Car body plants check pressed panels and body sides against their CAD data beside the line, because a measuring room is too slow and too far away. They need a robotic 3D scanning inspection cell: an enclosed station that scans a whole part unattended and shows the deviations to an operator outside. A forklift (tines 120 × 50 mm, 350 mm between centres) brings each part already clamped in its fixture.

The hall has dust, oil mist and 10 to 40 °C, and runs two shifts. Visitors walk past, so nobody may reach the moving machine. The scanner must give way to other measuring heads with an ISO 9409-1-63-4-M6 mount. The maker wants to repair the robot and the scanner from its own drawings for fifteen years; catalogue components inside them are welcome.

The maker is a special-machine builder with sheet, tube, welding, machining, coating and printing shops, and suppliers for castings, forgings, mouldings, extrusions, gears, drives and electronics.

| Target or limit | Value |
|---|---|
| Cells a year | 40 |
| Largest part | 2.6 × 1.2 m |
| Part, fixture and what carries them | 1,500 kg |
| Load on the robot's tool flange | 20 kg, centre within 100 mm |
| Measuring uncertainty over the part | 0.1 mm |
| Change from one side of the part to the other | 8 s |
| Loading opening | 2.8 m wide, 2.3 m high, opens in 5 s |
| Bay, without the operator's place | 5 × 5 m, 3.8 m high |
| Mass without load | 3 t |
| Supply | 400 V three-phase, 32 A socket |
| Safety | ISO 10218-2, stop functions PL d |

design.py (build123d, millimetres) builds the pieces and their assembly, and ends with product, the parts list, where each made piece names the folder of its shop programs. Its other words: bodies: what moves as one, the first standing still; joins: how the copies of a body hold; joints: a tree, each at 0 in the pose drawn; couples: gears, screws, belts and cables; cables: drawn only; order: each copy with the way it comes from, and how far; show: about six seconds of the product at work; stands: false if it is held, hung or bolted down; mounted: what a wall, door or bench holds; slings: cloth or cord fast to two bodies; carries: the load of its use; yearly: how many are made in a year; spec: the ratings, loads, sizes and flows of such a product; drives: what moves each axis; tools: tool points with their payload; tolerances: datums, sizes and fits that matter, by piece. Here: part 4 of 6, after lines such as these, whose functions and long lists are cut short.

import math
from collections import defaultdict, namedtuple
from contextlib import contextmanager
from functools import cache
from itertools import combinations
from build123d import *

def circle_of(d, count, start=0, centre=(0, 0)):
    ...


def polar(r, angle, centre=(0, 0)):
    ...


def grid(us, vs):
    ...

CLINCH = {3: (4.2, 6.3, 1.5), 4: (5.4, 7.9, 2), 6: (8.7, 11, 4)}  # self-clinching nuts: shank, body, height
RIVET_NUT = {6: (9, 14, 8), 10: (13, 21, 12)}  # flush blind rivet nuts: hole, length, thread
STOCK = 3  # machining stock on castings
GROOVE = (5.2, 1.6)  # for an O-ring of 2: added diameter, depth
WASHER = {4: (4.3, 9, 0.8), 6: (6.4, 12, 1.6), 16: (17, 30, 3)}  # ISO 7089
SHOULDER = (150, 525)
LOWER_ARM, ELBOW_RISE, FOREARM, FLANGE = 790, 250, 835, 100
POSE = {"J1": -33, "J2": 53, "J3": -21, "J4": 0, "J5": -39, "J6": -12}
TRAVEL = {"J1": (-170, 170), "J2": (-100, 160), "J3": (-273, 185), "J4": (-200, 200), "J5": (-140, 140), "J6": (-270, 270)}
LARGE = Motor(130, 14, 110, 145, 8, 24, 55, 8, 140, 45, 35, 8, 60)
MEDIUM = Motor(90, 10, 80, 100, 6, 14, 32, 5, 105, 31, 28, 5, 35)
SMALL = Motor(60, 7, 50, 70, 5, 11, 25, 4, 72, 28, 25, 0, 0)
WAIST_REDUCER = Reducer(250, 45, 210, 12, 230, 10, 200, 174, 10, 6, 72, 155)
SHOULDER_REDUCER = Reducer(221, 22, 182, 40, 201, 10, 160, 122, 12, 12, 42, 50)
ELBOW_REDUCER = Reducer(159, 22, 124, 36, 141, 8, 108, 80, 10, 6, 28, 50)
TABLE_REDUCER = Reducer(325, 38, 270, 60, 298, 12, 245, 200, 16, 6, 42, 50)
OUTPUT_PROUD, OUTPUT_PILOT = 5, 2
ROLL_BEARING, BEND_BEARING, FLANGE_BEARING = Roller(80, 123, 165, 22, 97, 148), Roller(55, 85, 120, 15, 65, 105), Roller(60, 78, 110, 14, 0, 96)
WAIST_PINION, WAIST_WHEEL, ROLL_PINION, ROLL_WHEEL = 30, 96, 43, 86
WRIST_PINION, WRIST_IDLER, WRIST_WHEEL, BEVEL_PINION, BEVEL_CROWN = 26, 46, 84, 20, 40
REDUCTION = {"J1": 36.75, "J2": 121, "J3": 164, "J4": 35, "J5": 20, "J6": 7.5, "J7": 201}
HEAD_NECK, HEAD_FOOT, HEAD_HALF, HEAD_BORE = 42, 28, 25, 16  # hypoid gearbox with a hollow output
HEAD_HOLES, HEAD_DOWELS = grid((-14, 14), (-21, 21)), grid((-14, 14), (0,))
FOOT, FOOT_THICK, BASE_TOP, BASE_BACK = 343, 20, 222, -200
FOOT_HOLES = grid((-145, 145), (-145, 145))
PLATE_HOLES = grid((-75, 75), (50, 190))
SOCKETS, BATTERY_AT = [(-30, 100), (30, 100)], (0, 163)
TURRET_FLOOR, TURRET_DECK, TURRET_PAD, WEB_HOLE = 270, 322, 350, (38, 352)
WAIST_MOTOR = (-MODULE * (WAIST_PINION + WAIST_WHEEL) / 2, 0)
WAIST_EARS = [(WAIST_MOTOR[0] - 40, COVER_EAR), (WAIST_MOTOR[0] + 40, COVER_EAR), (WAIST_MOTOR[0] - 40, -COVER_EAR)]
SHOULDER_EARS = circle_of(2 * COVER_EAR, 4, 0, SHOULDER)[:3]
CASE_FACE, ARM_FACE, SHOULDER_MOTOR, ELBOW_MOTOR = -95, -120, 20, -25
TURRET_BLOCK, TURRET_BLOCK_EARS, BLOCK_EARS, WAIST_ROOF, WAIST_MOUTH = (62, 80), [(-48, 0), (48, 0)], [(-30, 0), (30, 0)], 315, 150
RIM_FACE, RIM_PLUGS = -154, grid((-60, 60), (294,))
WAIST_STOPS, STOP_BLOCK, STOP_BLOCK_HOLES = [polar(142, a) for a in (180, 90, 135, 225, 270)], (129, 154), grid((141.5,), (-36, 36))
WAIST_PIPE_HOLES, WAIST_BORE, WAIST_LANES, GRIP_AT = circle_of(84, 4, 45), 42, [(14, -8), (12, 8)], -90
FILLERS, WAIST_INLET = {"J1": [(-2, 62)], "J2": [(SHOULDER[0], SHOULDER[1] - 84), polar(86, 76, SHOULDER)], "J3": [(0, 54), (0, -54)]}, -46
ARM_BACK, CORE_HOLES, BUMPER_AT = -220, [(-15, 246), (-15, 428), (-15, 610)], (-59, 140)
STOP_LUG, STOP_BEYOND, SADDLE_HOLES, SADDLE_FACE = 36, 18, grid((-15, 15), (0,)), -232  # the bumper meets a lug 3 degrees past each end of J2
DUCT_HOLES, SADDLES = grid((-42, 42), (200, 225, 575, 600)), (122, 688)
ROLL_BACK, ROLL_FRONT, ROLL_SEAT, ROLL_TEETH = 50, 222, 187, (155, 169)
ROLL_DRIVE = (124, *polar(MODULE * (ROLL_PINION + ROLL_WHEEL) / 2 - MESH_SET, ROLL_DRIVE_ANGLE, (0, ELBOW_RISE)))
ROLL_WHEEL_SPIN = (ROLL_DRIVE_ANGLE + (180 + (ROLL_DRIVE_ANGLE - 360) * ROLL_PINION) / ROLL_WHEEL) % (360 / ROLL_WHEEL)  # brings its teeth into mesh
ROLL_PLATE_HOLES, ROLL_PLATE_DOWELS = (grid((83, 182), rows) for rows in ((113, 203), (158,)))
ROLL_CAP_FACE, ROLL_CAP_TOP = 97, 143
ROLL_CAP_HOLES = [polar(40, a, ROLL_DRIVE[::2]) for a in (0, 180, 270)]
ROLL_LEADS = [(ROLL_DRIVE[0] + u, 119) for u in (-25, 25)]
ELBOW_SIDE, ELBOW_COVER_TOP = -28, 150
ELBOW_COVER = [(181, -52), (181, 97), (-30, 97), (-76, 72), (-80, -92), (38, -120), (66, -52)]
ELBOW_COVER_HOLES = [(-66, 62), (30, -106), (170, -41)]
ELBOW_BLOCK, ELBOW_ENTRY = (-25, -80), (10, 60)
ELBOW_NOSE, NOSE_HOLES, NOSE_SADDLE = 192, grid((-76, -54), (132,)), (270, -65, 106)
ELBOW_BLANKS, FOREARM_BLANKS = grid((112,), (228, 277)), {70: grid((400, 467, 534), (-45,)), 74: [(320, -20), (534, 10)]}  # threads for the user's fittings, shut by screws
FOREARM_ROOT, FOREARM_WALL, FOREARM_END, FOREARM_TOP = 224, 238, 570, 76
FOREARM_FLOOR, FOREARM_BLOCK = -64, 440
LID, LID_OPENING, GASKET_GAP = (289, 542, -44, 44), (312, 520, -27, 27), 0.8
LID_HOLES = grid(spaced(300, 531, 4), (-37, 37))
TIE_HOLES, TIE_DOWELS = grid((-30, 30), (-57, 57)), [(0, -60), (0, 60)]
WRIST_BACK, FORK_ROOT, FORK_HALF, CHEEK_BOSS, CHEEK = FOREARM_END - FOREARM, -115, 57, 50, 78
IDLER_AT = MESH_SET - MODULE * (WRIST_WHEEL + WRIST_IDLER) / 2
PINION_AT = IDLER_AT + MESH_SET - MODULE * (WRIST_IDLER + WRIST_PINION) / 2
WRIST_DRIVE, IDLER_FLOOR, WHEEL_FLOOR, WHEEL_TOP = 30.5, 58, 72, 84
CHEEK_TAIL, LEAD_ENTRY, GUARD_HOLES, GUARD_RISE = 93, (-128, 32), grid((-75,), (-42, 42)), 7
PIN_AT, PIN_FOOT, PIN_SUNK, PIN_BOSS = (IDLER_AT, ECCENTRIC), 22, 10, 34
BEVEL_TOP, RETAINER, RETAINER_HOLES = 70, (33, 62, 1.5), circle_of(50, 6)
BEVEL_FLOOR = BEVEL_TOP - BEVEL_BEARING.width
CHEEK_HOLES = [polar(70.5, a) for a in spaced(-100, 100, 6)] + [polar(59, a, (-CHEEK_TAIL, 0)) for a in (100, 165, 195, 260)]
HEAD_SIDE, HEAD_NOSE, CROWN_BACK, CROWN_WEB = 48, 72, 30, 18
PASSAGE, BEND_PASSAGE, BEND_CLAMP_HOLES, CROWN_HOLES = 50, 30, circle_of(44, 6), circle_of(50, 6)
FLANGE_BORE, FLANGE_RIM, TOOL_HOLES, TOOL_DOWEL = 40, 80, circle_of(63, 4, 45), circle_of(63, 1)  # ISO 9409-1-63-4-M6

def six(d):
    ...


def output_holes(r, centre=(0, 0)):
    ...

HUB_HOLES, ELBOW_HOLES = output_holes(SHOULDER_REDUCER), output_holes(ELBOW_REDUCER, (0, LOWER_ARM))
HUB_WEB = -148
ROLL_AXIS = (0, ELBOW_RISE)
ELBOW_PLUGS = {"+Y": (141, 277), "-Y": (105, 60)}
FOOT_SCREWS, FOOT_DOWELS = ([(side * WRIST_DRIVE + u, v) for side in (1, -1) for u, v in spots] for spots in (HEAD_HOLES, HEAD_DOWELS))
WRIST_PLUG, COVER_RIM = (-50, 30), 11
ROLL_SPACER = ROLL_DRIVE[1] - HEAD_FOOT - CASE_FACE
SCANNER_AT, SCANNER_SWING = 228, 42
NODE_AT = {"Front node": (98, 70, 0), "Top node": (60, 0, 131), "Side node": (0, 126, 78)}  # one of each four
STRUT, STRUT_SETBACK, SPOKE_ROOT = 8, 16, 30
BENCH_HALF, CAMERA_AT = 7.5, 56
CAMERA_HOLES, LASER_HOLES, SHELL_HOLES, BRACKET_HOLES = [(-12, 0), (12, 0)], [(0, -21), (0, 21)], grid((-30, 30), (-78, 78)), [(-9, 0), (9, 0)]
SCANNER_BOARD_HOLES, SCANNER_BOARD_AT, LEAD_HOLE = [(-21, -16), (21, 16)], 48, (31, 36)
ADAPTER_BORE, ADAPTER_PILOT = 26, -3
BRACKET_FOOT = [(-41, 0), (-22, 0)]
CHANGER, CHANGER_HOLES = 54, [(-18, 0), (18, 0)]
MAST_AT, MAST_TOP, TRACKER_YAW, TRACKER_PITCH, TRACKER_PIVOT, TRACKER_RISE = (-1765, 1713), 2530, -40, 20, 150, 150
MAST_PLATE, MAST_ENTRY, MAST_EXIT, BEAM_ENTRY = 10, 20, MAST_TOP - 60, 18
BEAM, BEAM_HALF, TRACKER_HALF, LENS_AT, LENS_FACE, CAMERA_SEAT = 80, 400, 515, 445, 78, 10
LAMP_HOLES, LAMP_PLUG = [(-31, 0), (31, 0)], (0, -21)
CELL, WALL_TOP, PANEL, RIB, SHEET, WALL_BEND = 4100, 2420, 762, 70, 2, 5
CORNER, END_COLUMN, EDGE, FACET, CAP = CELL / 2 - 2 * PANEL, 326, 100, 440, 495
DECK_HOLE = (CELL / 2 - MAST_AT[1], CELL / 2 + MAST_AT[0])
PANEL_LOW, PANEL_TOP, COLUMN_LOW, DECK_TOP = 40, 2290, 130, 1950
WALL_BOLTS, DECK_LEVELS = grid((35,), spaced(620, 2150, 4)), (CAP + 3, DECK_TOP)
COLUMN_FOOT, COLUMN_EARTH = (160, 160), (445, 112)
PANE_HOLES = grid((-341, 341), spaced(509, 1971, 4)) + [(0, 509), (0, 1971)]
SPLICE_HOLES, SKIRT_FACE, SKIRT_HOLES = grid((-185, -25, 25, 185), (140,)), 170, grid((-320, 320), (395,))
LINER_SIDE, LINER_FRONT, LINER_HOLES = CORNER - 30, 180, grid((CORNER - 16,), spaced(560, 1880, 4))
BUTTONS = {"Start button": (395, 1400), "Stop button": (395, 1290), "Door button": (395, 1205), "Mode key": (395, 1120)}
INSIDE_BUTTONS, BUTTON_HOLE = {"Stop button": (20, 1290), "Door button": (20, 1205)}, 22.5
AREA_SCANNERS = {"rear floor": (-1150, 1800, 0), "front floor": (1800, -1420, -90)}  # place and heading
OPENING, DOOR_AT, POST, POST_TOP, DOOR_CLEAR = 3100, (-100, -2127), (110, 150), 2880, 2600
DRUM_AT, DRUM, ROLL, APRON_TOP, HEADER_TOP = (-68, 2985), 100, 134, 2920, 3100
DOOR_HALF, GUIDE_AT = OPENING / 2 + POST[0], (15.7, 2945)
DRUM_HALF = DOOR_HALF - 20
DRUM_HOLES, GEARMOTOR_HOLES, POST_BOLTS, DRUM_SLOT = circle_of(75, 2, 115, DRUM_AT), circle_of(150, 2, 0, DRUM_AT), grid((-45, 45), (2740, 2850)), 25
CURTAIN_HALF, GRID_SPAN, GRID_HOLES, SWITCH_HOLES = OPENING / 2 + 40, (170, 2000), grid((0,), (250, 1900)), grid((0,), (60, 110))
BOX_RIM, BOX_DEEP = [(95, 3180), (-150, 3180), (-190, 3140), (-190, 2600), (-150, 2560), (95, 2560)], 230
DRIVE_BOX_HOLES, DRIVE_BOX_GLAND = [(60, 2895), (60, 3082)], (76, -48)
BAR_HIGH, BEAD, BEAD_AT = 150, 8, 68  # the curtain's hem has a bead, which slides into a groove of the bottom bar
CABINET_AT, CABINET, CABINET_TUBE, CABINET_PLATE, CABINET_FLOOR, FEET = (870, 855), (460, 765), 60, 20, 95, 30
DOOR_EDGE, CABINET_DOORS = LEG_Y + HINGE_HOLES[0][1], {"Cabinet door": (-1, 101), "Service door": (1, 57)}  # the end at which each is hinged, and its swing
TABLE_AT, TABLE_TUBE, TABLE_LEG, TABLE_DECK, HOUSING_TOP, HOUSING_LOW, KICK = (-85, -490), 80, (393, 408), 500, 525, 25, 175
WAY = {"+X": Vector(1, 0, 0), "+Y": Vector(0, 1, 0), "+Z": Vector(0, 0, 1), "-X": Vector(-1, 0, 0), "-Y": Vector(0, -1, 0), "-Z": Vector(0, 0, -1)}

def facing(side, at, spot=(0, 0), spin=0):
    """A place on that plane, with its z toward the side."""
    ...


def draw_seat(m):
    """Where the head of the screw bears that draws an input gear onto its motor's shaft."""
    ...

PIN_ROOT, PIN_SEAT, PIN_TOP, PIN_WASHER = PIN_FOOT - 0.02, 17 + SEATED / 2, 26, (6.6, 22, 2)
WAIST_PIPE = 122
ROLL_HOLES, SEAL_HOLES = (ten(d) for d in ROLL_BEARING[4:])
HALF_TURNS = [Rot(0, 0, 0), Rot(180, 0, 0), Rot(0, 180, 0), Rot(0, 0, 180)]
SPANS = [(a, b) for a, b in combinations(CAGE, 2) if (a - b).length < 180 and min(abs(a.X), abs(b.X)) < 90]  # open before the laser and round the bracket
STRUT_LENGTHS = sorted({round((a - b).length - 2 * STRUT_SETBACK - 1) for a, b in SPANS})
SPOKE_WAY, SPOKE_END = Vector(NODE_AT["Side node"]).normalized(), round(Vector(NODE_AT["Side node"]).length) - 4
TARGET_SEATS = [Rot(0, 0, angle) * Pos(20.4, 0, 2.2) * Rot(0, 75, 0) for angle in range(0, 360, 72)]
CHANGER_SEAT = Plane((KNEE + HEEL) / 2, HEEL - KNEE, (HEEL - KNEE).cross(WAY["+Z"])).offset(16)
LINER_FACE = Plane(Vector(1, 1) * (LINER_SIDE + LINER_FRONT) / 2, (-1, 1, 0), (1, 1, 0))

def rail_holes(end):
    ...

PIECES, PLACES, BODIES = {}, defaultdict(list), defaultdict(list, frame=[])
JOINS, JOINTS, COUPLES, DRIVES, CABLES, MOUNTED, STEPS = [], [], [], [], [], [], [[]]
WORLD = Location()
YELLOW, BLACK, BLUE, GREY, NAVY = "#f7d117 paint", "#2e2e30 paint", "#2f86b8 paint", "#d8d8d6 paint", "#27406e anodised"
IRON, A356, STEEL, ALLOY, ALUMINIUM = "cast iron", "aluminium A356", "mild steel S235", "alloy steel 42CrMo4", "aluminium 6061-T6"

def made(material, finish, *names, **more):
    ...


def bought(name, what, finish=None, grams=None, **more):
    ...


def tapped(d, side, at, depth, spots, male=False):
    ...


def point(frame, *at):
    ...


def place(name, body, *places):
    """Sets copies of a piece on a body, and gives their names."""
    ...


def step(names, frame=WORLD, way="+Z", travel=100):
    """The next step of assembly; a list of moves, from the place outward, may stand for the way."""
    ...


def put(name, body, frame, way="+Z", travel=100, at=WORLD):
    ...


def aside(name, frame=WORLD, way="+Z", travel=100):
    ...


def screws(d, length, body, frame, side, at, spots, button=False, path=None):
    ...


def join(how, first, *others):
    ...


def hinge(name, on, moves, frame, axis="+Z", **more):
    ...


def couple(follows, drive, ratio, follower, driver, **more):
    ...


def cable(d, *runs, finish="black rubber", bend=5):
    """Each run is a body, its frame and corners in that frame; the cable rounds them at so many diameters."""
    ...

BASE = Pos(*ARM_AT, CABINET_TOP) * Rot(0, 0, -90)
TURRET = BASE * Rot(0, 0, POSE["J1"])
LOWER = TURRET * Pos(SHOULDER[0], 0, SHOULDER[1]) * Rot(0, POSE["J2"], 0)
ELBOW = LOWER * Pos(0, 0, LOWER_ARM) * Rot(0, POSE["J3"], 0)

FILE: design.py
FORE = ELBOW * Pos(0, 0, ELBOW_RISE) * Rot(POSE["J4"], 0, 0)
WRIST = FORE * Pos(FOREARM, 0, 0)
HAND = WRIST * Rot(0, POSE["J5"], 0)
TOOL = HAND * Rot(POSE["J6"], 0, 0)
MOTORS = {LARGE: ("Large", "2.7 kW 12 N m 4000 rpm", 13000), MEDIUM: ("Medium", "1 kW 4 N m 5000 rpm", 4800), SMALL: ("Small", "0.5 kW 1.2 N m 6000 rpm", 1700)}
REDUCERS = {"J1": (WAIST_REDUCER, "hollow cycloidal reducer 100C", 21000), "J2": (SHOULDER_REDUCER, "cycloidal reducer 125N", 13900),
            "J3": (ELBOW_REDUCER, "cycloidal reducer 42N", 6300), "J7": (TABLE_REDUCER, "cycloidal reducer 320E with motor flange", 52000)}

made(IRON, BLACK, "Base")
made(IRON, YELLOW, "Turret", "Lower arm")
made(A356, YELLOW, "Elbow", "Forearm", "Wrist body", "Wrist head", "Wrist cover")
made("PA12", YELLOW, "J1 cover", "J2 cover", "J3 cover", "J4 cover")
made(ALLOY, "steel", "J1 pinion", "J4 pinion", "J4 ring gear", "Wrist pinion", "Wrist idler", "J5 ring gear", "J6 wheel", "Idler pin")
made("steel C45", "blackened steel", "J4 hub", "J4 pipe")
made("aluminium 7075-T6", "black anodised", "J5 hub", "Crown spacer", "Tool flange")
made("stainless steel 304", "steel", "Gearbox shim", "Bevel retainer")
made(STEEL, "blackened steel", "Stop block")
made("aluminium 5052-H32", "aluminium", "Lead guard")
made("rubber NBR", "black rubber", "Lid gasket")
made(ALUMINIUM, YELLOW, "J4 seal ring", "J4 plate", "Forearm lid")
made(ALUMINIUM, "aluminium", "J4 spacer", "J1 pipe")
made(STEEL, YELLOW, "Arm duct", "Harness bracket")
made(STEEL, BLACK, "Connector plate", "Grip bracket")
for m, (size, rating, grams) in MOTORS.items():
    for piece, finish, share in (("stator", "black paint", 0.6), ("rotor", "steel", 0.23), ("brake", "dark grey paint", 0.14), ("encoder", "#c0281e plastic", 0.03)):
        bought(f"{size} motor {piece}", f"AC servo motor 200 V {rating} with 90 V spring brake and absolute encoder", finish, round(grams * share),
               threads=tapped(m.centre, "+Z", m.reach, 2.5 * m.centre, [(0, 0)] * (piece == "rotor" and m.centre > 0)))
for axis, (r, kind, grams) in REDUCERS.items():
    what, flange = f"{kind}, {REDUCTION[axis]}:1, with angular-contact main bearings and lip seal", -r.sunk - 25
    bought(f"{axis} reducer case", what, "black paint", round(0.4 * grams), threads=tapped(8, "-Z", flange, 19, circle_of(LARGE.circle, 4, 45)) * (axis == "J7"))
    bought(f"{axis} reducer output", what, "steel", round(0.55 * grams),
           threads=tapped(4, "-Z", 2 - r.sunk, 10, WAIST_PIPE_HOLES) if axis == "J1" else tapped(r.out_screw, "+Z", r.height + OUTPUT_PROUD, 28, output_holes(r)))
    bought(f"{axis} reducer input", what, "steel", min(1000, round(0.05 * grams)))

for axis in ("J4", "J5", "J6"):
    what = f"hypoid gearbox size 60, {REDUCTION[axis]}:1, low backlash, clamp-hub input, keyed hollow output"
    bought(f"{axis} gearbox case", what, "aluminium", 450, threads=tapped(5, "+Z", HEAD_FOOT, 12, HEAD_HOLES) + tapped(5, "-Z", -HEAD_NECK, 11, circle_of(SMALL.circle, 4, 45)))
    bought(f"{axis} gearbox output", what, "steel", 250)
    bought(f"{axis} gearbox input", what, "steel", 30)
for axis, kind, *masses in (("J4", "RU124 80x165x22", 1480, 1120), ("J5", "RU85 55x120x15", 610, 390), ("J6", "60x110x14 with spigot", 480, 220)):
    for piece, grams in zip(("outer", "inner"), masses):
        bought(f"{axis} bearing {piece}", f"sealed crossed-roller bearing {kind}", "blackened steel", grams)
for piece in ("outer", "inner"):
    bought(f"Bearing 6003 {piece}", "BEARING 6003")
    bought(f"Bearing 3203 {piece}", "sealed double-row angular-contact ball bearing 3203, 17x40x17.5", "steel", 48)
bought("Pin washer", "large washer ISO 7094, 6.6x22x2", "zinc steel", 5)
bought("Guard spacer", "aluminium spacer 4.3x8x7", "aluminium", 1)
bought("Bevel seal", "radial shaft seal 22x47x6", "black rubber", 12, material="rubber NBR")
bought("Harness grommet", "split grommet 30 with cord grip for 16", "black rubber", 6, material="rubber EPDM")
bought("Waist grommet", "split grommet 42 with cord grips for 14 and 12", "black rubber", 12, material="rubber EPDM")
bought("Flange grommet", "split sealing grommet 26 for 5", "black rubber", 5, material="rubber NBR")
bought("Forearm grommet", "split sealing grommet 56 for 12 and 5", "black rubber", 18, material="rubber NBR")
bought("Lead grommet", "split grommet 12 for 5", "black rubber", 1, material="rubber EPDM")
bought("Harness saddle", "cable clamp, saddle for 16", "zinc steel", 12)
bought("Front seal", "radial shaft seal 110x130x12", "black rubber", 60, material="rubber NBR")
bought("Pipe seal", "radial shaft seal 55x70x8", "black rubber", 15, material="rubber NBR")
BEVEL_SET = "matched bevel reducer set 2:1, ground, module 2: pinion shaft of 20 teeth and ring gear of 40"
bought("Bevel pinion", BEVEL_SET, "steel", 150, threads=tapped(12, "+Z", 93, 10, [(0, 0)], male=True))
bought("Bevel crown", BEVEL_SET, "steel", 290)
bought("Wheel key", "parallel key DIN 6885 B 5x5x12", "steel", 2)
bought("Thin nut M12", "thin all-metal lock nut M12", "zinc steel", 8, threads=tapped(12, "+Z", 6, 6, [(0, 0)]))
for size in WASHER:
    bought(f"Washer M{size}", f"ISO7089 M{size}")
bought("Dowel 10x30", "ISO2338 10x30")
bought("Dowel 6x16", "ISO2338 6x16")
bought("Dowel 6x12", "ISO2338 6x12")
bought("Dowel 5x10", "ISO2338 5x10")
bought("Screw plug", "screw plug M10 with sealing collar", "blackened steel", 9, threads=tapped(10, "+Z", 0, 8, [(0, 0)], male=True))
bought("Junction block", "keyed modular plug and socket 500 V 30 A with screened encoder and data inserts", "black plastic", 50)
bought("Turret connector", "keyed modular distributor with three plugs, 500 V 50 A, with screened encoder and data inserts", "black plastic", 260)
for piece in ("socket", "plug"):
    bought(f"Base {piece}", "heavy-duty rectangular connector, keyed and latched, 500 V 50 A, with screened inserts", "dark grey paint", 140)
bought("Battery box", "encoder battery box with four D cells, 6 V", "black plastic", 620)
bought("Bumper", "urethane stop buffer 42x20 with steel sleeve", "black plastic", 60)


def fit_o_ring(bore, body, frame, way):
    """On the face of the frame, in a groove that squeezes it by a fifth."""
    bought(f"O ring {bore}", f"ORING {bore}x2")
    put(f"O ring {bore}", body, frame * Pos(0, 0, GROOVE[1] / 2), way, 20)


def fit_dowels(into, body, frame, side, at, spots):
    join("press", into, *step(place("Dowel 5x10", body, *(frame * facing(side, at, s) * Pos(0, 0, -5) for s in spots)), frame, side, 20))


def fit_motor(axis, m, body, frame, driven=None, sockets=0, **rating):
    """The motor with what is on its shaft, on the face of the frame; driven names that piece and its place, and sockets turns the case."""
    size, rotor_body = MOTORS[m][0], f"{axis} rotor"
    if m is not SMALL:
        fit_o_ring(m.pilot, body, frame, "-Z")
    with aside(f"{axis} motor", frame, "-Z", 160 if driven else 40):
        case = [place(f"{size} motor {piece}", body, frame * Rot(0, 0, sockets))[0] for piece in ("stator", "brake", "encoder")]
        stator, *_, rotor = step(case + place(f"{size} motor rotor", rotor_body, frame))
        if axis == "J1":
            join("press", rotor, put(driven[0], rotor_body, frame, at=driven[1]))
        elif driven:
            put(driven[0], rotor_body, frame, at=driven[1])
            screws(m.centre, m.draw, rotor_body, frame, "+Z", draw_seat(m), [(0, 0)])
    screws(m.screw, {8: 30, 6: 22, 5: 16}[m.screw], body, frame, "-Z", -m.plate, circle_of(m.circle, 4, 45))
    hinge(rotor_body, body, rotor_body, frame)
    DRIVES.append({"joint": axis, "by": [stator, rotor], "brake": True, **rating})
    return rotor


def fit_reducer(axis, fixed, moving, frame):
    r = REDUCERS[axis][0]
    if axis != "J7":
        fit_o_ring(r.pilot, fixed, frame[0], "+Z")
    unit = place(f"{axis} reducer case", fixed, frame[0]) + place(f"{axis} reducer output", moving, frame[1])
    step(unit + (place("J1 reducer input", "J1 centre gear", frame[1] * Rot(0, 0, 180 / WAIST_WHEEL)) if axis == "J1" else []), frame[0], "+Z", 120)
    screws(r.screw, {"J1": 50, "J2": 30, "J3": 25, "J7": 45}[axis], fixed, frame[0], "+Z", r.height - r.screw - 1, circle_of(r.circle, 8, 22.5))
    fit_o_ring(r.face_ring, moving, frame[1] * Pos(0, 0, r.height + OUTPUT_PROUD - GROOVE[1]), "+Z")


def fit_gearmotor(axis, body, frame, pinion, spin=0, **rating):
    """Hypoid gearbox with its pinion and motor; the frame has z along the motor and x along the output."""
    shaft, flange = f"{axis} pinion", frame * Pos(0, 0, -HEAD_NECK)
    case, output, sleeve = step(place(f"{axis} gearbox case", body, frame) + place(f"{axis} gearbox output", shaft, frame * Rot(spin, 0, 0)) + place(f"{axis} gearbox input", f"{axis} rotor", flange))
    gear = put(pinion, shaft, frame * facing("+X", HEAD_HALF + 1, spin=90 + spin), travel=40)
    join("press", output, gear)
    join("clamp", fit_motor(axis, SMALL, body, flange, **rating), sleeve)  # the slit and screw of the gearbox's clamp hub aren't drawn
    fit_dowels(case, body, frame, "+Z", HEAD_FOOT, HEAD_DOWELS)
    hinge(shaft, body, shaft, frame, "+X")
    couple(f"{axis} rotor", shaft, REDUCTION[axis], sleeve, output, unit=True)
    return gear


def fit_bearing(name, outer_body, inner_body, frame, way="+Z", travel=40, spin=0):
    return step(place(f"{name} outer", outer_body, frame) + place(f"{name} inner", inner_body, frame * Rot(0, 0, spin)), frame, way, travel)


def fit_block(body, frame, travel=30, name="Junction block", ears=BLOCK_EARS):
    put(name, body, frame, travel=travel)
    screws(4, 12, body, frame, "+Z", 4, ears, path=[(0, 0, travel)])


def fit_saddle(body, frame):
    put("Harness saddle", body, frame, travel=30)
    screws(4, 8, body, frame, "+Z", 2, SADDLE_HOLES)


def fit_waist():
    with aside("waist", BASE, "+Z", 200):
        put("Base", "frame", BASE)
        fit_reducer("J1", "frame", "turret", [f * Pos(0, 0, BASE_TOP) for f in (BASE, TURRET)])
        put("J1 pipe", "turret", under := TURRET * Pos(0, 0, BASE_TOP + 2 - WAIST_REDUCER.sunk), "-Z", 340)
        screws(4, 12, "turret", under, "-Z", -5, WAIST_PIPE_HOLES)
        put("Stop block", "frame", BASE * Pos(0, 0, BASE_TOP))
        screws(12, 35, "frame", BASE, "+Z", BASE_TOP + 16, STOP_BLOCK_HOLES)
        with aside("turret", TURRET):
            join("press", put("Turret", "turret", TURRET), put("Pipe seal", "turret", TURRET * Pos(0, 0, WAIST_ROOF), "-Z"))
            for side, level, spots in (("+Z", TURRET_DECK, FILLERS["J1"]), ("+Y", SHOULDER_MOTOR, FILLERS["J2"]), ("-Y", RIM_FACE, RIM_PLUGS)):
                step(place("Screw plug", "turret", *(TURRET * facing(side, level, at) for at in spots)), TURRET, side)
            screws(16, 25, "turret", TURRET, "-Z", TURRET_FLOOR, WAIST_STOPS[:1])
            join("press", "Turret-1", put("Harness grommet", "turret", TURRET * facing("-Y", -92, WEB_HOLE)))
        screws(10, 80, "turret", TURRET, "-Z", BASE_TOP + 2 - WAIST_REDUCER.sunk, output_holes(WAIST_REDUCER))
    for x, y in FOOT_HOLES:
        put("Washer M16", "frame", BASE * Pos(x, y, FOOT_THICK), [(0, 0, 5), (x, y, 0)])
        screws(16, 40, "frame", BASE, "+Z", FOOT_THICK + WASHER[16][2], [(x, y)], path=[(0, 0, 45), (x, y, 0)])
    join("press", "J1 pipe-1", put("Waist grommet", "turret", under * Pos(0, 0, WAIST_PIPE)))
    with aside("connector plate", BASE, "-X", 150):
        join("weld", put("Connector plate", "frame", BASE), bracket := put("Grip bracket", "frame", BASE, "+X"))
        join("press", bracket, put("Waist grommet", "frame", BASE * facing("+X", GRIP_AT, (0, SOCKETS[0][1]), 180)))
    screws(6, 16, "frame", BASE, "-X", BASE_BACK - 4, PLATE_HOLES)
    for y, z in SOCKETS:
        seat = BASE * facing("-X", BASE_BACK - 4, (y, z))
        step(place("Base socket", "frame", seat) + place("Base plug", "frame", seat), seat)
        screws(4, 8, "frame", BASE, "-X", BASE_BACK - 8, [(y, z - 35), (y, z + 35)])
    put("Battery box", "frame", BASE * facing("-X", BASE_BACK - 4, BATTERY_AT), travel=150)
    screws(4, 8, "frame", BASE, "-X", BASE_BACK - 8, grid((-46, 46), BATTERY_AT[1:]))
    fit_motor("J1", LARGE, "turret", TURRET * facing("-Z", TURRET_PAD, WAIST_MOTOR), driven=("J1 pinion", Pos(0, 0, 13)), rated=980, peak=2450, speed=195)
    hinge("J1 centre gear", "turret", "J1 centre gear", TURRET)
    couple("J1 centre gear", "J1", REDUCTION["J1"] - 1, "J1 reducer input-1", "J1 reducer output-1", unit=True)
    couple("J1 rotor", "J1 centre gear", WAIST_WHEEL / WAIST_PINION, "J1 pinion-1", "J1 reducer input-1")
    fit_block("turret", TURRET * Pos(*TURRET_BLOCK, TURRET_DECK), 40, "Turret connector", TURRET_BLOCK_EARS)
    put("J1 cover", "turret", TURRET, "+Z", 320)
    screws(5, 16, "turret", TURRET, "+Z", TURRET_PAD + 6, WAIST_EARS)


def fit_shoulder():
    fit_reducer("J2", "turret", "lower arm", [TURRET * facing("-Y", CASE_FACE, SHOULDER), LOWER * facing("-Y", CASE_FACE)])
    with aside("lower arm", LOWER, "-Y"):
        put("Lower arm", "lower arm", LOWER)
        put("Bumper", "lower arm", LOWER * facing("+Y", ARM_FACE, BUMPER_AT))
        screws(10, 20, "lower arm", LOWER, "+Y", ARM_FACE + 8, [BUMPER_AT])
        put("Screw plug", "lower arm", LOWER * facing("+Y", ARM_FACE - STOCK, (7, 152)))  # shuts a hole into the dry hollow
    screws(12, 50, "lower arm", LOWER, "-Y", HUB_WEB, HUB_HOLES)
    fit_motor("J2", LARGE, "turret", TURRET * facing("-Y", SHOULDER_MOTOR, SHOULDER), driven=("J2 reducer input", WORLD), sockets=90, rated=1225, peak=3060, speed=175)
    couple("J2 rotor", "J2", -REDUCTION["J2"], "J2 reducer input-1", "J2 reducer output-1", unit=True)
    put("J2 cover", "turret", TURRET, "+Y", 240)
    screws(5, 16, "turret", TURRET, "+Y", SHOULDER_MOTOR + 6, SHOULDER_EARS, path=[(0, 250, 0)])
    put("Arm duct", "lower arm", LOWER, "-Y")
    screws(5, 10, "lower arm", LOWER, "-Y", ARM_BACK - 2, DUCT_HOLES)
    for z in SADDLES:
        fit_saddle("lower arm", LOWER * facing("-Y", SADDLE_FACE, (0, z)))


def fit_elbow():
    drive = ELBOW * facing("-Y", ROLL_DRIVE[1], ROLL_DRIVE[::2])
    with aside("elbow", ELBOW, "+Y"):
        elbow = put("Elbow", "elbow", ELBOW)
        fit_reducer("J3", "elbow", "lower arm", [ELBOW * facing("-Y", CASE_FACE), LOWER * facing("-Y", CASE_FACE, (0, LOWER_ARM))])
        for side, spot in ELBOW_PLUGS.items():
            put("Screw plug", "elbow", ELBOW * facing(side, 92 * WAY[side].Y, spot))
        screws(5, 8, "elbow", ELBOW, "+Y", 92, ELBOW_BLANKS, button=True)
        put("Harness bracket", "elbow", ELBOW, "+X")
        screws(5, 12, "elbow", ELBOW, "+X", ELBOW_NOSE + 4, NOSE_HOLES)
        fit_saddle("elbow", ELBOW * facing("-Z", NOSE_SADDLE[2], NOSE_SADDLE[:2]))
        fit_dowels(elbow, "elbow", ELBOW, "-Y", CASE_FACE, ROLL_PLATE_DOWELS)
        with aside("J4 drive", ELBOW, "-Y", 250):
            pinion = fit_gearmotor("J4", "elbow", drive, "J4 pinion", sockets=90, rated=66, peak=160, speed=360)
            fit_dowels(put("J4 spacer", "elbow", drive * Pos(0, 0, HEAD_FOOT)), "elbow", drive, "+Z", HEAD_FOOT + ROLL_SPACER, HEAD_DOWELS)
            put("J4 plate", "elbow", ELBOW, "-Y")
            screws(5, 55, "elbow", drive, "+Z", HEAD_FOOT + ROLL_SPACER + 8, HEAD_HOLES)
        screws(5, 16, "elbow", ELBOW, "-Y", CASE_FACE - 8, ROLL_PLATE_HOLES)
    screws(10, 45, "lower arm", LOWER, "-Y", HUB_WEB, ELBOW_HOLES)
    fit_motor("J3", MEDIUM, "elbow", ELBOW * facing("-Y", ELBOW_MOTOR), driven=("J3 reducer input", WORLD), rated=412, peak=1029, speed=180)
    couple("J3 rotor", "J3", REDUCTION["J3"], "J3 reducer input-1", "J3 reducer output-1", unit=True)
    fit_block("elbow", ELBOW * facing("+Y", ELBOW_SIDE, ELBOW_BLOCK))
    step(place("Screw plug", "elbow", *(ELBOW * facing("+Y", ELBOW_MOTOR, at) for at in FILLERS["J3"])), ELBOW, "+Y", 200)
    with aside("J4 cover", ELBOW, "+Y"):
        join("press", put("J4 cover", "elbow", ELBOW), *(put("Lead grommet", "elbow", ELBOW * facing("-Z", ROLL_DRIVE[2] - 46, at)) for at in ROLL_LEADS))
    screws(4, 55, "elbow", ELBOW, "+Y", ROLL_CAP_TOP, ROLL_CAP_HOLES)
    put("J3 cover", "elbow", ELBOW, "+Y", 200)
    screws(5, 16, "elbow", ELBOW, "+Y", ELBOW_SIDE + 6, ELBOW_COVER_HOLES)
    join("press", "J3 cover-1", put("Harness grommet", "elbow", ELBOW * facing("+X", ELBOW_COVER[0][0], ELBOW_ENTRY)))
    seat = ELBOW * facing("+X", ROLL_SEAT, ROLL_AXIS)
    with aside("J4 ring gear", ELBOW, "+X", 200):
        wheel = put("J4 ring gear", "forearm", FORE * facing("+X", ROLL_TEETH[0], spin=ROLL_WHEEL_SPIN))
        join("press", wheel, pipe := put("J4 pipe", "forearm", FORE * facing("+X", ROLL_BACK + 1), "-Z"))
        fit_bearing("J4 bearing", "elbow", "forearm", seat, spin=POSE["J4"])
    holder = put("J4 seal ring", "elbow", seat * Pos(0, 0, ROLL_BEARING.width))
    screws(5, 40, "elbow", seat, "+Z", ROLL_BEARING.width + 7, SEAL_HOLES)
    join("press", holder, put("Front seal", "elbow", seat * Pos(0, 0, ROLL_BEARING.width + 1)))
    join("press", elbow, put("Pipe seal", "elbow", ELBOW * facing("-X", ROLL_BACK + 12, ROLL_AXIS)))
    put("J4 hub", "forearm", FORE * facing("+X", ROLL_SEAT + ROLL_BEARING.width))
    put("Forearm", "forearm", FORE, "+X")
    for at, spots in FOREARM_BLANKS.items():
        screws(4, 6, "forearm", FORE, "+Y", at, spots, button=True)
    for y, z in ROLL_HOLES:
        screws(5, 60, "forearm", FORE, "+X", FOREARM_WALL, [(y, z)], path=[(140, 0, 0), (0, -y, 0), (0, 0, 150)])
    join("press", "Forearm-1", put("Forearm grommet", "forearm", FORE * facing("+X", FOREARM_WALL, spin=180), travel=400))
    couple("J4 pinion", "J4", -ROLL_WHEEL / ROLL_PINION, pinion, wheel)


def fit_wrist():
    for spot in TIE_DOWELS:
        join("press", "Forearm-1", put("Dowel 6x16", "forearm", FORE * facing("+X", FOREARM_END - 8, spot)))
    pinions, left, right = {}, HAND * facing("+Y", 0), WRIST * facing("-Y", 0)
    with aside("wrist body", WRIST, "+X", 150):
        body = put("Wrist body", "forearm", WRIST)
        for axis, s, rating in (("J5", 1, dict(rated=62, peak=120, speed=360, spin=POSE["J5"] * WRIST_WHEEL / WRIST_PINION)), ("J6", -1, {"rated": 45, "peak": 65, "speed": 550, "with": "J5"})):
            with aside(f"{axis} drive", WRIST, "-X", 220):
                drive = WRIST * facing("+X", PINION_AT, (s * WRIST_DRIVE, 0), 90 - 90 * s)
                pinions[axis] = fit_gearmotor(axis, "forearm", drive, "Wrist pinion", **rating)
                put("Gearbox shim", "forearm", drive * Pos(0, 0, HEAD_FOOT), travel=20)
        screws(5, 16, "forearm", WRIST, "+X", FORK_ROOT, FOOT_SCREWS)
    screws(8, 140, "forearm", WRIST, "+X", FORK_ROOT - 26, TIE_HOLES, path=[(380, 0, 0)])
    fit_block("forearm", FORE * Pos(FOREARM_BLOCK, 0, FOREARM_FLOOR), 160)
    put("Lid gasket", "forearm", FORE * Pos(0, 0, FOREARM_TOP))
    put("Forearm lid", "forearm", FORE * Pos(0, 0, FOREARM_TOP + GASKET_GAP))
    screws(4, 10, "forearm", FORE, "+Z", FOREARM_TOP + GASKET_GAP + 3, LID_HOLES)
    with aside("wrist head", HAND, "+X", 160):
        join("press", put("Wrist head", "wrist", HAND), put("Bevel seal", "wrist", HAND * facing("-Y", 4.6 - HEAD_SIDE)))
    outer, inner = fit_bearing("Bearing 3203", "forearm", "J6 cross shaft", right * Pos(0, 0, BEVEL_FLOOR))
    join("press", body, outer)
    put("Bevel retainer", "forearm", right * Pos(0, 0, BEVEL_TOP))
    screws(3, 8, "forearm", right, "+Z", BEVEL_TOP + RETAINER[2], RETAINER_HOLES, button=True)
    join("press", bevel := put("Bevel pinion", "J6 cross shaft", right, "-Z", 200), inner)
    put("Wheel key", "J6 cross shaft", right, [(6, 0, 0), (0, 0, 40)])
    wheels = {"J6": put("J6 wheel", "J6 cross shaft", right * Pos(0, 0, WHEEL_FLOOR))}
    put("Thin nut M12", "J6 cross shaft", right * Pos(0, 0, WHEEL_TOP))
    put("J5 hub", "wrist", left * Pos(0, 0, HEAD_SIDE - OUTPUT_PILOT))
    screws(5, 16, "wrist", left, "+Z", FORK_HALF - 5.5, six(BEND_BEARING.in_circle))
    fit_bearing("J5 bearing", "forearm", "wrist", WRIST * facing("+Y", FORK_HALF), spin=POSE["J5"])
    screws(5, 16, "forearm", WRIST, "+Y", WHEEL_FLOOR - 5.5, six(BEND_BEARING.out_circle))
    wheels["J5"] = put("J5 ring gear", "wrist", left * Pos(0, 0, WHEEL_FLOOR))
    screws(5, 25, "wrist", left, "+Z", WHEEL_TOP - 5.5, BEND_CLAMP_HOLES)
    hinge("J6 cross shaft", "forearm", "J6 cross shaft", right)
    for axis, side, wheel_spin, wheel_joint in (("J5", "+Y", POSE["J5"], "J5"), ("J6", "-Y", 0, "J6 cross shaft")):
        cheek, idler_body = WRIST * facing(side, 0), f"{axis} idler"
        seat = cheek * Pos(IDLER_AT, 0, IDLER_FLOOR + 1)
        pin = put("Idler pin", "forearm", root := WRIST * facing(side, IDLER_FLOOR * WAY[side].Y, PIN_AT, 90 * WAY[side].Y))
        with aside(idler_body, seat):
            idler = put("Wrist idler", idler_body, seat * Rot(0, 0, (180 - wheel_spin * WRIST_WHEEL) / WRIST_IDLER))
            for z, way in ((0, "-Z"), (15, "+Z")):
                outer, inner = fit_bearing("Bearing 6003", idler_body, "forearm", seat * Pos(0, 0, z), way)
                join("press", idler, outer)
                join("press", pin, inner)
        put("Pin washer", "forearm", root * Pos(0, 0, PIN_TOP))
        screws(6, 50, "forearm", root, "+Z", PIN_TOP + PIN_WASHER[2], [(0, 0)])  # holds the bearings, and locks the pin as it is set
        hinge(idler_body, "forearm", idler_body, seat)
        couple(idler_body, wheel_joint, -WRIST_WHEEL / WRIST_IDLER, idler, wheels[axis])
        couple(f"{axis} pinion", idler_body, -WRIST_IDLER / WRIST_PINION, pinions[axis], idler)
        if axis == "J5":
            step(place("Guard spacer", "forearm", *(cheek * Pos(*at, CHEEK) for at in GUARD_HOLES)), cheek)
            put("Lead guard", "forearm", cheek * Pos(0, 0, CHEEK + GUARD_RISE))
            screws(4, 16, "forearm", cheek, "+Z", CHEEK + GUARD_RISE + 1, GUARD_HOLES, button=True)
        put("Wrist cover", "forearm", cheek * Pos(0, 0, CHEEK))
        screws(4, 16, "forearm", cheek, "+Z", CHEEK + COVER_RIM, CHEEK_HOLES)
        put("Screw plug", "forearm", cheek * Pos(*WRIST_PLUG, CHEEK + 17))
    nose, spindle = HAND * facing("+X", HEAD_NOSE), TOOL * facing("+X", 0)
    with aside("J6 spindle", nose):
        flange = put("Tool flange", "flange", spindle)
        join("press", flange, fit_bearing("J6 bearing", "wrist", "flange", nose, "-Z", 80)[1])
        put("Crown spacer", "flange", spindle, "-Z")
        crown = put("Bevel crown", "flange", spindle, "-Z")
        screws(4, 20, "flange", spindle, "-Z", CROWN_WEB, CROWN_HOLES)
    screws(5, 20, "wrist", nose, "+Z", FLANGE_BEARING.width - 5.5, six(FLANGE_BEARING.out_circle))
    couple("J6 cross shaft", "J6", -BEVEL_CROWN / BEVEL_PINION, bevel, crown, unit=True)


def fit_arm():
    links = ["frame", "turret", "lower arm", "elbow", "forearm", "wrist", "flange"]
    for axis, on, moves, frame, way in zip(POSE, links, links[1:], (TURRET, LOWER, ELBOW, FORE, HAND, TOOL), ("+Z", "+Y", "+Y", "+X", "+Y", "+X")):
        hinge(axis, on, moves, frame, way, range=[end - POSE[axis] for end in TRAVEL[axis]])
    fit_waist()
    fit_shoulder()
    fit_elbow()
    fit_wrist()


# ---------------------------------------------------------------- scanner and tracker
SCANNER = TOOL * Pos(FLANGE + SCANNER_AT, 0, 0) * Rot(0, 0, SCANNER_SWING)
MAST = Pos(*MAST_AT) * Rot(0, 0, TRACKER_YAW)
TRACKER = MAST * Pos(0, 0, MAST_TOP + MAST_PLATE + TRACKER_PIVOT) * Rot(0, TRACKER_PITCH, 0) * Pos(0, 0, TRACKER_RISE)
STRUTS = {length: f"Strut {length}" for length in STRUT_LENGTHS}
made("PA12", "black plastic", *NODE_AT, "Scanner back", "Kit cradle", "Kit dock", "Bar end", "Bar stem")
made("PA12", "#b9bbbd paint", "Scanner shell")
made("PA12", "#58595b paint", "Tracker hub", "Tracker pod")
made(ALUMINIUM, "black anodised", "Optical bench", "Scanner adapter", "Scanner bracket", "Tracker beam", "Camera seat")
made("FR4", "green plastic", "Scanner board", "Lamp board")
made("acrylic", "white plastic", "Lamp window")
made(STEEL, BLACK, "Mast", "Mast plate")
for length, name in {**STRUTS, SPOKE_END - SPOKE_ROOT: "Spoke"}.items():
    bought(name, f"carbon fibre tube {STRUT}x{STRUT - 2}, {length} long", "black plastic", round(0.034 * length, 1))
bought("Changer head", f"tool changer {CHANGER}, robot side, locked by a spring and opened by its dock", "black anodised", 120)
bought("Changer plate", f"tool changer {CHANGER}, tool side", "black anodised", 130)
bought("Camera", "machine-vision camera 12 V 3 W with C-mount lens", "#1c2a44 plastic", 190, threads=tapped(4, "-Z", 0, 8, CAMERA_HOLES))
bought("Laser projector", "laser pattern projector, 7 crosses and a line, class 2M, 5 V 1 W", "black plastic", 220, threads=tapped(4, "-Z", 0, 8, LASER_HOLES))
bought("Tilt head", "geared pan and tilt head, self-locking", "black paint", 1600,
       threads=tapped(10, "+Z", 0, MAST_PLATE, [(0, 0)], True) + [{"male": True, "d": 10, "pitch": 1.5, **{end: point(Pos(0, 0, TRACKER_PIVOT) * Rot(0, TRACKER_PITCH, 0), 0, 0, TRACKER_RISE - z) for end, z in (("from", 58), ("to", 19))}}])
bought("Mast grommet", "push-in cable grommet 20", "black rubber", 2, material="rubber EPDM")
bought("Scanner target", "self-adhesive retro-reflective target 8", "white plastic", 0.1)
bought("Table target", "self-adhesive retro-reflective target 12", "white plastic", 0.1)
bought("Shell screw", "TAPPING 3.9x32")
bought("Board screw", "TAPPING 2.9x9.5")
bought("Board spacer", "nylon spacer 3.2x6x5", "white plastic", 1)


def fit_board(name, body, frame, holes, length):
    step(place("Board spacer", body, *(frame * Pos(*h) for h in holes)), frame, travel=20)
    put(name, body, frame * Pos(0, 0, 5), travel=20)
    screws(3, length, body, frame, "+Z", 6.6, holes)


def fit_scanner():
    mount, face = TOOL * Pos(FLANGE, 0, 0), TOOL * facing("+X", FLANGE)
    join("press", "Tool flange-1", put("Dowel 6x12", "flange", face * Pos(*TOOL_DOWEL[0], -6)))
    with aside("scanner", face):  # bonded and calibrated on the bench, and exchanged as a whole
        put("Scanner adapter", "flange", face)
        put("Scanner bracket", "flange", mount, "+X")
        screws(6, 20, "flange", face, "-Z", 6.5, BRACKET_FOOT)
        join("press", "Scanner adapter-1", put("Flange grommet", "flange", face * facing("-Z", ADAPTER_PILOT), travel=20))  # shuts the wrist's gear rooms
        put("Changer head", "flange", knee := mount * CHANGER_SEAT.location)
        screws(6, 20, "flange", knee, "+Z", 9, CHANGER_HOLES)
        with aside("optical core", SCANNER, "+X"):
            bench = put("Optical bench", "flange", SCANNER)
            for z in (-CAMERA_AT, CAMERA_AT):
                put("Camera", "flange", seat := SCANNER * facing("+X", BENCH_HALF, (0, z)))
                screws(4, 20, "flange", seat, "-Z", -2 * BENCH_HALF, CAMERA_HOLES)
            fit_board("Scanner board", "flange", SCANNER * facing("-X", -BENCH_HALF, (0, SCANNER_BOARD_AT)), SCANNER_BOARD_HOLES, 12)
        screws(6, 30, "flange", SCANNER, "+X", BENCH_HALF, BRACKET_HOLES)
        put("Laser projector", "flange", SCANNER * facing("+X", BENCH_HALF))
        screws(4, 20, "flange", SCANNER, "-X", -BENCH_HALF, LASER_HOLES)
        put("Scanner shell", "flange", SCANNER, "+X")
        for turn in HALF_TURNS[:2]:
            put("Scanner back", "flange", SCANNER * turn, [(-40, 0, 0), (0, 0, 200)])
        step(place("Shell screw", "flange", *(SCANNER * facing("-X", -12, h) for h in SHELL_HOLES)), SCANNER, "-X", 40)
        ends = []
        for turn in HALF_TURNS:
            join("glue", bench, spoke := put("Spoke", "flange", SCANNER * turn * Plane(SPOKE_WAY * SPOKE_ROOT, z_dir=SPOKE_WAY).location, travel=30))
            ends.append(((turn * Pos(NODE_AT["Side node"])).position, spoke))
        for a, b in SPANS:  # held in the bonding jig until the nodes go on
            length = round((a - b).length - 2 * STRUT_SETBACK - 1)
            strut = put(STRUTS[length], "flange", SCANNER, tuple((a + b).normalized()), 20, Plane((a + b) / 2, z_dir=b - a).location * Pos(0, 0, -length / 2))
            ends += [(a, strut), (b, strut)]
        for name in reversed(NODE_AT):
            for turn in HALF_TURNS:
                puck = SCANNER * turn * Plane(NODE_AT[name], z_dir=NODE_AT[name]).location
                with aside(f"{name} {len(PLACES[name]) + 1}".lower(), puck, travel=20):
                    node = put(name, "flange", SCANNER * turn)
                    join("glue", node, *(put("Scanner target", "flange", puck * seat, travel=10) for seat in TARGET_SEATS))
                join("glue", node, *(tube for at, tube in ends if (at - (turn * Pos(NODE_AT[name])).position).length < 1))
    for x, y in TOOL_HOLES:
        screws(6, 16, "flange", face, "+Z", 7, [(x, y)], path=[(0, 0, 25), (8 * x, 8 * y, 0)])


def fit_tracker():
    join("press", "Mast-1", put("Mast grommet", "frame", MAST * facing("-X", -30, (0, MAST_EXIT)), travel=30))
    put("Tilt head", "frame", MAST * Pos(0, 0, MAST_TOP + MAST_PLATE))
    with aside("tracker", TRACKER):
        beam = put("Tracker beam", "frame", TRACKER * facing("+Y", 0))
        for turn in HALF_TURNS[:2]:
            weld("Camera seat", TRACKER * turn, beam, "+Y")
        set_nuts(beam, TRACKER, "-Z", 0.6 - BEAM / 2, [(0, 0)], 10)
        join("glue", beam, put("Tracker hub", "frame", TRACKER, "+Y", 520))
        for turn in HALF_TURNS[:2]:
            join("glue", beam, pod := put("Tracker pod", "frame", TRACKER * turn, "+Y"))
            lens = TRACKER * turn * facing("+X", 0, (LENS_AT, 0))
            put("Camera", "frame", lens * Pos(0, 0, CAMERA_SEAT))
            screws(4, 16, "frame", lens, "-Z", 0, CAMERA_HOLES, path=[(0, 0, -90)])
            put("Lamp board", "frame", lens * Pos(0, 0, LENS_FACE))
            step(place("Board screw", "frame", *(lens * Pos(*h, LENS_FACE + 1.6) for h in LAMP_HOLES)), lens)
            join("glue", pod, put("Lamp window", "frame", lens * Pos(0, 0, 93)))


# ---------------------------------------------------------------- enclosure and door
DOOR = Pos(*DOOR_AT)
made(STEEL, BLACK, "Wall panel", "Window panel", "Top rail", "Gusset", "Skirt duct", "Corner column", "Door column", "End column", "Rail splice", "Column liner", "Button liner",
     "Column deck", "Mast deck", "Column foot", "Column plate", "Drive box", "Box band", "Box lug")
made(STEEL, BLUE, "Corner cap", "Upper end cap", "Lower end cap")
made(STEEL, GREY, "Door drum", "Drum stub")
made("PC", "clear", "Window pane")
made("aluminium 6063-T6", GREY, "Door post")
made("aluminium 5052-H32", GREY, "Post foot", "Post tie")
made("aluminium 5052-H32", BLACK, "Header plate", "Door hood")
made("aluminium 6063-T6", BLACK, "Bottom bar", "Curtain guide")
for size in CLINCH:
    bought(f"Clinch nut M{size}", f"CLINCH M{size}")
for size, (_, length, thread) in RIVET_NUT.items():
    bought(f"Rivet nut M{size}", f"knurled blind rivet nut M{size}", "zinc steel", {6: 3, 10: 8}[size], threads=tapped(size, "-Z", -length, thread, [(0, 0)]))
bought("Flange nut", "nylon-insert flange nut M4", "blackened steel", 2, threads=tapped(4, "-Z", 0, 5.5, [(0, 0)]))
bought("Grommet", "push-in cable grommet 30", "black rubber", 4, material="rubber EPDM")
bought("Wall foot", "bolt-down levelling foot M10 with weld-on socket", "zinc steel", 85, material=STEEL)
bought("Anchor foot", "bolt-down levelling foot M24 with weld-on socket", "zinc steel", 750, material=STEEL)
bought("Start button", "push button 22 mm, green, 24 V 2 A, with clamp collar", "green plastic", 40)
bought("Door button", "push button 22 mm, black, 24 V 2 A, with clamp collar", "black plastic", 40)
bought("Mode key", "key switch 22 mm, two positions, two contacts, 24 V 2 A, with clamp collar", "black plastic", 70)
bought("Area scanner", "safety laser scanner 24 V 8 W, 270 degrees, field 4 m, PL d, on its floor bracket", "black paint", 1600)
bought("Stop button", "emergency stop button 22 mm, two NC contacts, 24 V 2 A, with clamp collar", "#c0281e plastic", 60)
for piece, grams in (("roll", 7500), ("apron", 700)):
    bought(f"Curtain {piece}", "roll-up door curtain of coated fabric, 3180 wide", "#3a3c3e plastic", grams, material="fabric")
for piece, grams in (("outer", 90), ("inner", 70)):
    bought(f"Drum bearing {piece}", "flange bearing UFL005 with clamp collar", "dark grey paint", grams)
for piece, grams in (("", 12000), (" output", 700)):
    bought(f"Door gearmotor{piece}", "worm geared motor 400 V 0.55 kW with brake, hand release, limit switches and shrink-disc clamp", "dark grey paint", grams)
bought("Light grid", "door-line light grid 24 V 2 W, sender or receiver", "black plastic", 400, threads=tapped(4, "+X", POST[0] - 3, 9, GRID_HOLES))
bought("Door switch", "coded non-contact safety sensor 24 V, reach 12", "black plastic", 110, threads=tapped(4, "+X", POST[0] - 3, 9, SWITCH_HOLES))
bought("Bar plug", "tube end plug 30x150 with the coded tag", "black plastic", 45)


def weld(name, frame, to, way="+Z", body="frame", travel=100, at=WORLD):
    copy = put(name, body, frame, way, travel, at)
    join("weld", copy, *([to] if isinstance(to, str) else to))
    return copy


def press_nuts(sheet, frame, side, at, d=6, spots=WALL_BOLTS, body="frame"):
    join("press", sheet, *step(place(f"Clinch nut M{d}", body, *(frame * facing(side, at, s) for s in spots)), frame, side, 40))


def set_nuts(tube, frame, side, at, spots, d=6):
    join("crimp", tube, *step(place(f"Rivet nut M{d}", "frame", *(frame * facing(side, at, s) for s in spots)), frame, side, 40))


def bolt_flanges(frame, side, at, length=8):
    screws(6, length, "frame", frame, side, at, WALL_BOLTS)  # the flanges are bare round the screws, which bond the walls to earth


def corner_at(angle):
    return Rot(0, 0, angle) * Pos(-CELL / 2, -CELL / 2)

def fit_enclosure():
    for angle in (90, 180, 270):
        frame = corner_at(angle)
        with aside(f"column {angle}"):
            column = put("Door column" if angle == 90 else "Corner column", "frame", frame)
            for side in ("-X", "-Y"):
                press_nuts(column, frame, side, CORNER - SHEET)
                press_nuts(column, frame, side, RIB - SHEET, 4, LINER_HOLES)
            names = ("Column deck", "Mast deck" if angle == 270 else "Column deck")
            decks = [weld(name, frame * Pos(0, 0, z), column, way, travel=500) for name, z, way in zip(names, DECK_LEVELS, ("-Z", "+Z"))]
            foot = frame * Pos(*COLUMN_FOOT)
            leg = weld("Column foot", foot, decks[0], "-Z")
            if angle == 180:
                weld("Earth stud", frame * facing("-Z", CAP, COLUMN_EARTH), decks[0])
            weld("Corner cap", frame * Pos(-SHEET, -SHEET), column, "-Z", travel=520)
            weld("Corner cap", frame * Pos(-SHEET, -SHEET, WALL_TOP) * Rot(180, 0, -90), column, "-Z", travel=520)
            MOUNTED.append(weld("Column plate", foot, leg, "-Z"))
            if angle == 270:
                weld("Mast plate", MAST * Pos(0, 0, MAST_TOP), weld("Mast", MAST * Rot(0, 0, 180), decks, travel=2000))
        for deck, side, at in zip(decks[:2 if angle == 90 else 1], ("-Z", "+Z"), (CAP, DECK_TOP)):
            join("press", deck, put("Grommet", "frame", frame * facing(side, at, DECK_HOLE), travel=30))
        if angle == 90:
            for name, spot in BUTTONS.items():
                join("clamp", column, put(name, "frame", frame * facing("-X", 0, spot)))
        if angle == 270:
            put("Column liner", "frame", frame, tuple(LINER_FACE.z_dir))
        else:
            with aside(f"liner {angle}", face := frame * LINER_FACE.location):
                join("clamp", put("Button liner", "frame", frame), *(put(name, "frame", face * Pos(*spot)) for name, spot in INSIDE_BUTTONS.items()))
        for side in ("+X", "+Y"):
            screws(4, 8, "frame", frame, side, RIB + SHEET, LINER_HOLES, button=True)
    with aside("end column"):
        column = put("End column", "frame", corner_at(0))
        for side, at in (("-X", END_COLUMN), ("-Y", CORNER)):
            press_nuts(column, corner_at(0), side, at - SHEET)
        MOUNTED.append(weld("Lower end cap", corner_at(0) * Pos(-SHEET, -SHEET), column, "-Z", travel=520))
        weld("Upper end cap", corner_at(0) * Pos(-SHEET, -SHEET, WALL_TOP), column, travel=520)
    for angle in (90, 180, 270):
        wall = Rot(0, 0, angle) * Pos(0, -CELL / 2)
        for k in range(4):
            frame = wall * Pos(PANEL * (k - 1.5), 0)
            with aside(f"bay {angle} {k + 1}", frame, "-Y", 250):
                panel = put("Window panel" if angle == 270 else "Wall panel", "frame", frame)
                if k < 3:
                    press_nuts(panel, frame, "-X", PANEL / 2 - SHEET)
                gussets = [weld("Gusset", frame * Pos(s * (PANEL / 2 - SHEET - 1.5), 0), panel) for s in (1, -1)]
                rail = weld("Top rail", frame, [panel, *gussets])
                press_nuts(rail, frame, "-Z", WALL_TOP - SHEET, 6, rail_holes(-1) * (k > 0) + rail_holes(1) * (k < 3))
                skirt = weld("Skirt duct", frame, panel, "+Y")
                for x in (-350, 350):
                    MOUNTED.append(weld("Wall foot", frame * Pos(x, 145) * Rot(0, 0, 90), skirt, "-Z"))
                press_nuts(skirt, frame, "-Y", SKIRT_FACE - SHEET, 4, SKIRT_HOLES)
                screws(4, 8, "frame", frame, "+Y", SKIRT_FACE, SKIRT_HOLES, button=True)  # for the clips of the user's own cables
                if angle == 270:
                    put("Window pane", "frame", frame * facing("-Y", SHEET + 4), "-Z")
                    screws(4, 12, "frame", frame, "-Y", 0, PANE_HOLES, button=True)
                    step(place("Flange nut", "frame", *(frame * facing("+Y", SHEET + 4, h) for h in PANE_HOLES)), frame, "+Y")
        for k in range(5):
            bolt_flanges(wall, "+X", PANEL * (k - 2) + SHEET) if k < 4 else bolt_flanges(wall, "-X", 2 * PANEL - SHEET)
        for seam in (wall * Pos(k * PANEL, 0) for k in (-1, 0, 1)):
            put("Rail splice", "frame", seam)
            screws(6, 12, "frame", seam, "+Z", WALL_TOP + 4, SPLICE_HOLES)
    MOUNTED.extend(put("Area scanner", "frame", Pos(x, y) * Rot(0, 0, turn)) for x, y, turn in AREA_SCANNERS.values())


def fit_door():
    sides, axle = (("+X", 1), ("-X", -1)), DOOR * facing("+X", 0, DRUM_AT)
    with aside("door frame", DOOR, "-Y", 300):
        with aside("header"):
            hoods = [put("Door hood", "frame", DOOR)]
            hoods.append(weld("Door hood", DOOR * Pos(-DOOR_HALF, 0), hoods[0], "-X"))
            headers = [weld("Header plate", DOOR * Pos(s * (DOOR_HALF + 4), 0), hood, side, travel=150) for (side, s), hood in zip(sides, hoods)]
            weld("Curtain guide", DOOR, headers, "+Y", at=facing("+X", 0, GUIDE_AT))
        with aside("drum", DOOR, [(0, *polar(140, DRUM_SLOT)), (0, 12, 3.5), (0, 150, 0)]):
            drum = put("Door drum", "door drum", axle)
            stubs = [weld("Drum stub", DOOR * facing(side, s * DRUM_HALF, DRUM_AT), drum, body="door drum") for side, s in sides]
        for (side, s), stub in zip(sides, stubs):
            join("clamp", stub, fit_bearing("Drum bearing", "frame", "door drum", DOOR * facing(side, s * (DOOR_HALF + 8), DRUM_AT, (s - 1) * DRUM_SLOT), travel=120)[1])
            screws(8, 16, "frame", DOOR, side, s * (DOOR_HALF + 16), DRUM_HOLES)
        STEPS[-1].append({"put": place("Curtain roll", "door drum", axle), "in_place": "wound"})
        join("glue", drum, "Curtain roll-1")  # roll and apron are one curtain of 5 m, of which seven turns stay on the drum
        with aside("door leaf", DOOR, "-Z"):
            bar = put("Bottom bar", "door", middle := DOOR * facing("+X", 0, (0, DOOR_CLEAR + BAR_HIGH / 2)))
            put("Curtain apron", "door", DOOR, "+X", 2 * CURTAIN_HALF + 10)
            join("glue", bar, *(put("Bar plug", "door", middle * turn * Pos(0, 0, CURTAIN_HALF)) for turn in HALF_TURNS[::2]))
        for (side, s), tie in zip(sides, (2 * PANEL - 6, END_COLUMN - CELL / 2)):
            frame = DOOR * Rot(0, 0, 90 - 90 * s) * Pos(OPENING / 2, 0)
            with aside(f"post {side}", frame, "-Z", 300):
                post = put("Door post", "frame", frame)
                MOUNTED.append(weld("Post foot", frame, post, "-Z"))
                for _, z in WALL_BOLTS:
                    weld("Post tie", Pos(tie, -CELL / 2, z), post, "+Y")
                set_nuts(post, frame, "+X", POST[0], POST_BOLTS)
                for name in ("Light grid", "Door switch"):
                    put(name, "frame", frame, "-X", 120)
                screws(4, 10, "frame", frame, "+X", POST[0], GRID_HOLES + SWITCH_HOLES, button=True)
            screws(6, 22, "frame", frame, "+X", POST[0] + 8, POST_BOLTS)
    bolt_flanges(Pos(0, -CELL / 2), "-X", 2 * PANEL - 6, 12)
    bolt_flanges(Pos(0, -CELL / 2), "+X", END_COLUMN + 6 - CELL / 2, 12)
    seat = DOOR * facing("+X", DOOR_HALF + 8, DRUM_AT)
    motor = step(place("Door gearmotor", "frame", seat) + place("Door gearmotor output", "door drum", seat), seat, travel=130)
    join("clamp", stubs[0], motor[1])
    screws(8, 55, "frame", DOOR, "+X", DOOR_HALF + 54, GEARMOTOR_HOLES)
    with aside("drive box", DOOR, "+X", 250):
        box = put("Drive box", "frame", DOOR * Pos(DOOR_HALF + 8, 0))
        weld("Box band", DOOR * Pos(DOOR_HALF + 8, 0), box, "-X", travel=BOX_DEEP)
        for y, z in DRIVE_BOX_HOLES:
            weld("Box lug", DOOR * Pos(DOOR_HALF + 8, y, z), box, "-X")
    screws(6, 12, "frame", DOOR, "+X", DOOR_HALF + 12, DRIVE_BOX_HOLES)
    join("press", "Box band-1", put("Grommet", "frame", DOOR * Pos(DOOR_HALF + 8, 0) * facing("-Z", BOX_RIM[-1][1], DRIVE_BOX_GLAND), travel=30))
    drop, pay_out = DOOR_CLEAR - 10, math.pi * ROLL / 360
    hinge("door drum", "frame", "door drum", axle, "-Z", range=[0, round(drop / pay_out) - 1])
    DRIVES.append({"joint": "door drum", "by": motor, "rated": 35, "peak": 70, "speed": 680, "brake": True})
    JOINTS.append({"name": "door", "type": "cord", "on": "frame", "moves": "door", "at": point(DOOR, 0, 0, GUIDE_AT[1]), "axis": [0, 0, -1], "range": [0, drop]})
    COUPLES.append({"follows": "door", "drive": "door drum", "ratio": pay_out, "drum": "Curtain roll-1"})
    for x in (0, -CURTAIN_HALF, CURTAIN_HALF):
        cable(1, ("frame", DOOR, (x, 0, GUIDE_AT[1])), ("door", DOOR, (x, 0, APRON_TOP)))


# ---------------------------------------------------------------- cabinet and turntable
BOX, TABLE = Pos(*CABINET_AT), Pos(*TABLE_AT)
made(STEEL, BLACK, "Cabinet leg", "Cabinet cross", "Cabinet long rail", "Cabinet short rail", "Cabinet top", "Cabinet floor", "Cabinet end", "Cabinet side", *CABINET_DOORS, "Lock keeper", "Isolator bracket",
     "Table leg", "Table rail", "Table side rail", "Table deck", "Front cover", "Kick cover", "Flank cover", "Back cover", "Side cover", "Top cover", "Anchor bracket",
     "Carrier hub", "Carrier beam", "Carrier cross", "Locating pin", "Outer block", "Middle block", "End block", "Tool plate")
bought("Arm controller", "robot controller with six-axis servo amplifier, brake outputs and safe position and speed check, 400 V 3 kVA", "light grey paint", 55000)
bought("Table amplifier", "extra-axis servo amplifier 200 V 80 A peak with brake output", YELLOW, 4000)
bought("Scanner controller", "scanner and tracker controller 24 V 60 W", "dark grey paint", 3500)
bought("Power supply", "power supply 400 V to 24 V 240 W with fuse", "aluminium", 1000)
bought("Contactor pair", "two safety contactors 400 V 25 A with mirror contacts, coils 24 V with suppressors", "light grey plastic", 900)
bought("Safety controller", "safety controller 24 V 12 W, category 4 PL e, 32 test-pulsed inputs, 8 safe outputs, monitored reset", "#f7d117 plastic", 700)
bought("Table battery", "encoder battery box with lithium pack, 6 V", "black plastic", 150)
bought("Outlet filter", "push-in outlet grille 150x96 with filter mat", "black plastic", 90)
bought("Breaker row", "circuit breakers 400 V: three-pole 16 A and 6 A, and 230 V 6 A with 30 mA residual-current trip", "light grey plastic", 1000)
bought("Door inverter", "door controller with inverter 400 V 0.75 kW, motor protection, brake output and safe torque off", "dark grey plastic", 1700)
bought("Cabinet fan", "filter fan 24 V 6 W", "black plastic", 300, threads=tapped(4, "-Z", 0, 10, circle_of(148, 4, 45)))
bought("Earth stud", "earth stud M6 to weld on, with ring lugs, toothed lock washer and nut", "zinc steel", 12, material=STEEL)
for name, size, grams in (("Rear", "150x96", 150), ("Upper", "150x96", 150), ("Front", "150x96", 150), ("Top", "120x50", 60)):
    bought(f"{name} grommet", f"split multi-cable grommet {size} with cord grips, {name.lower()} inserts", "black rubber", grams, material="rubber EPDM")
bought("Isolator", "lockable isolator and breaker 400 V 20 A with shrouded terminals and recessed handle", "black plastic", 600)


def fit_lock(door, swung, seat, behind="-Z"):
    """A quarter-turn lock with its tongue along y of the seat; gives the name of its joint."""
    turning = f"lock {len(PLACES['Door lock']) + 1}"
    lock, spindle = step(place("Door lock", swung, seat) + place("Lock spindle", turning, seat), seat)
    join("clamp", door, lock)
    put("Lock cam", turning, seat, behind)
    put("Washer M4", turning, seat * Pos(0, 0, -23.8), behind)
    screws(4, 8, turning, seat, "-Z", -23.8, [(0, 0)], path=behind)
    hinge(turning, swung, turning, seat, range=[0, 90], holds_by=[lock, spindle])
    return turning
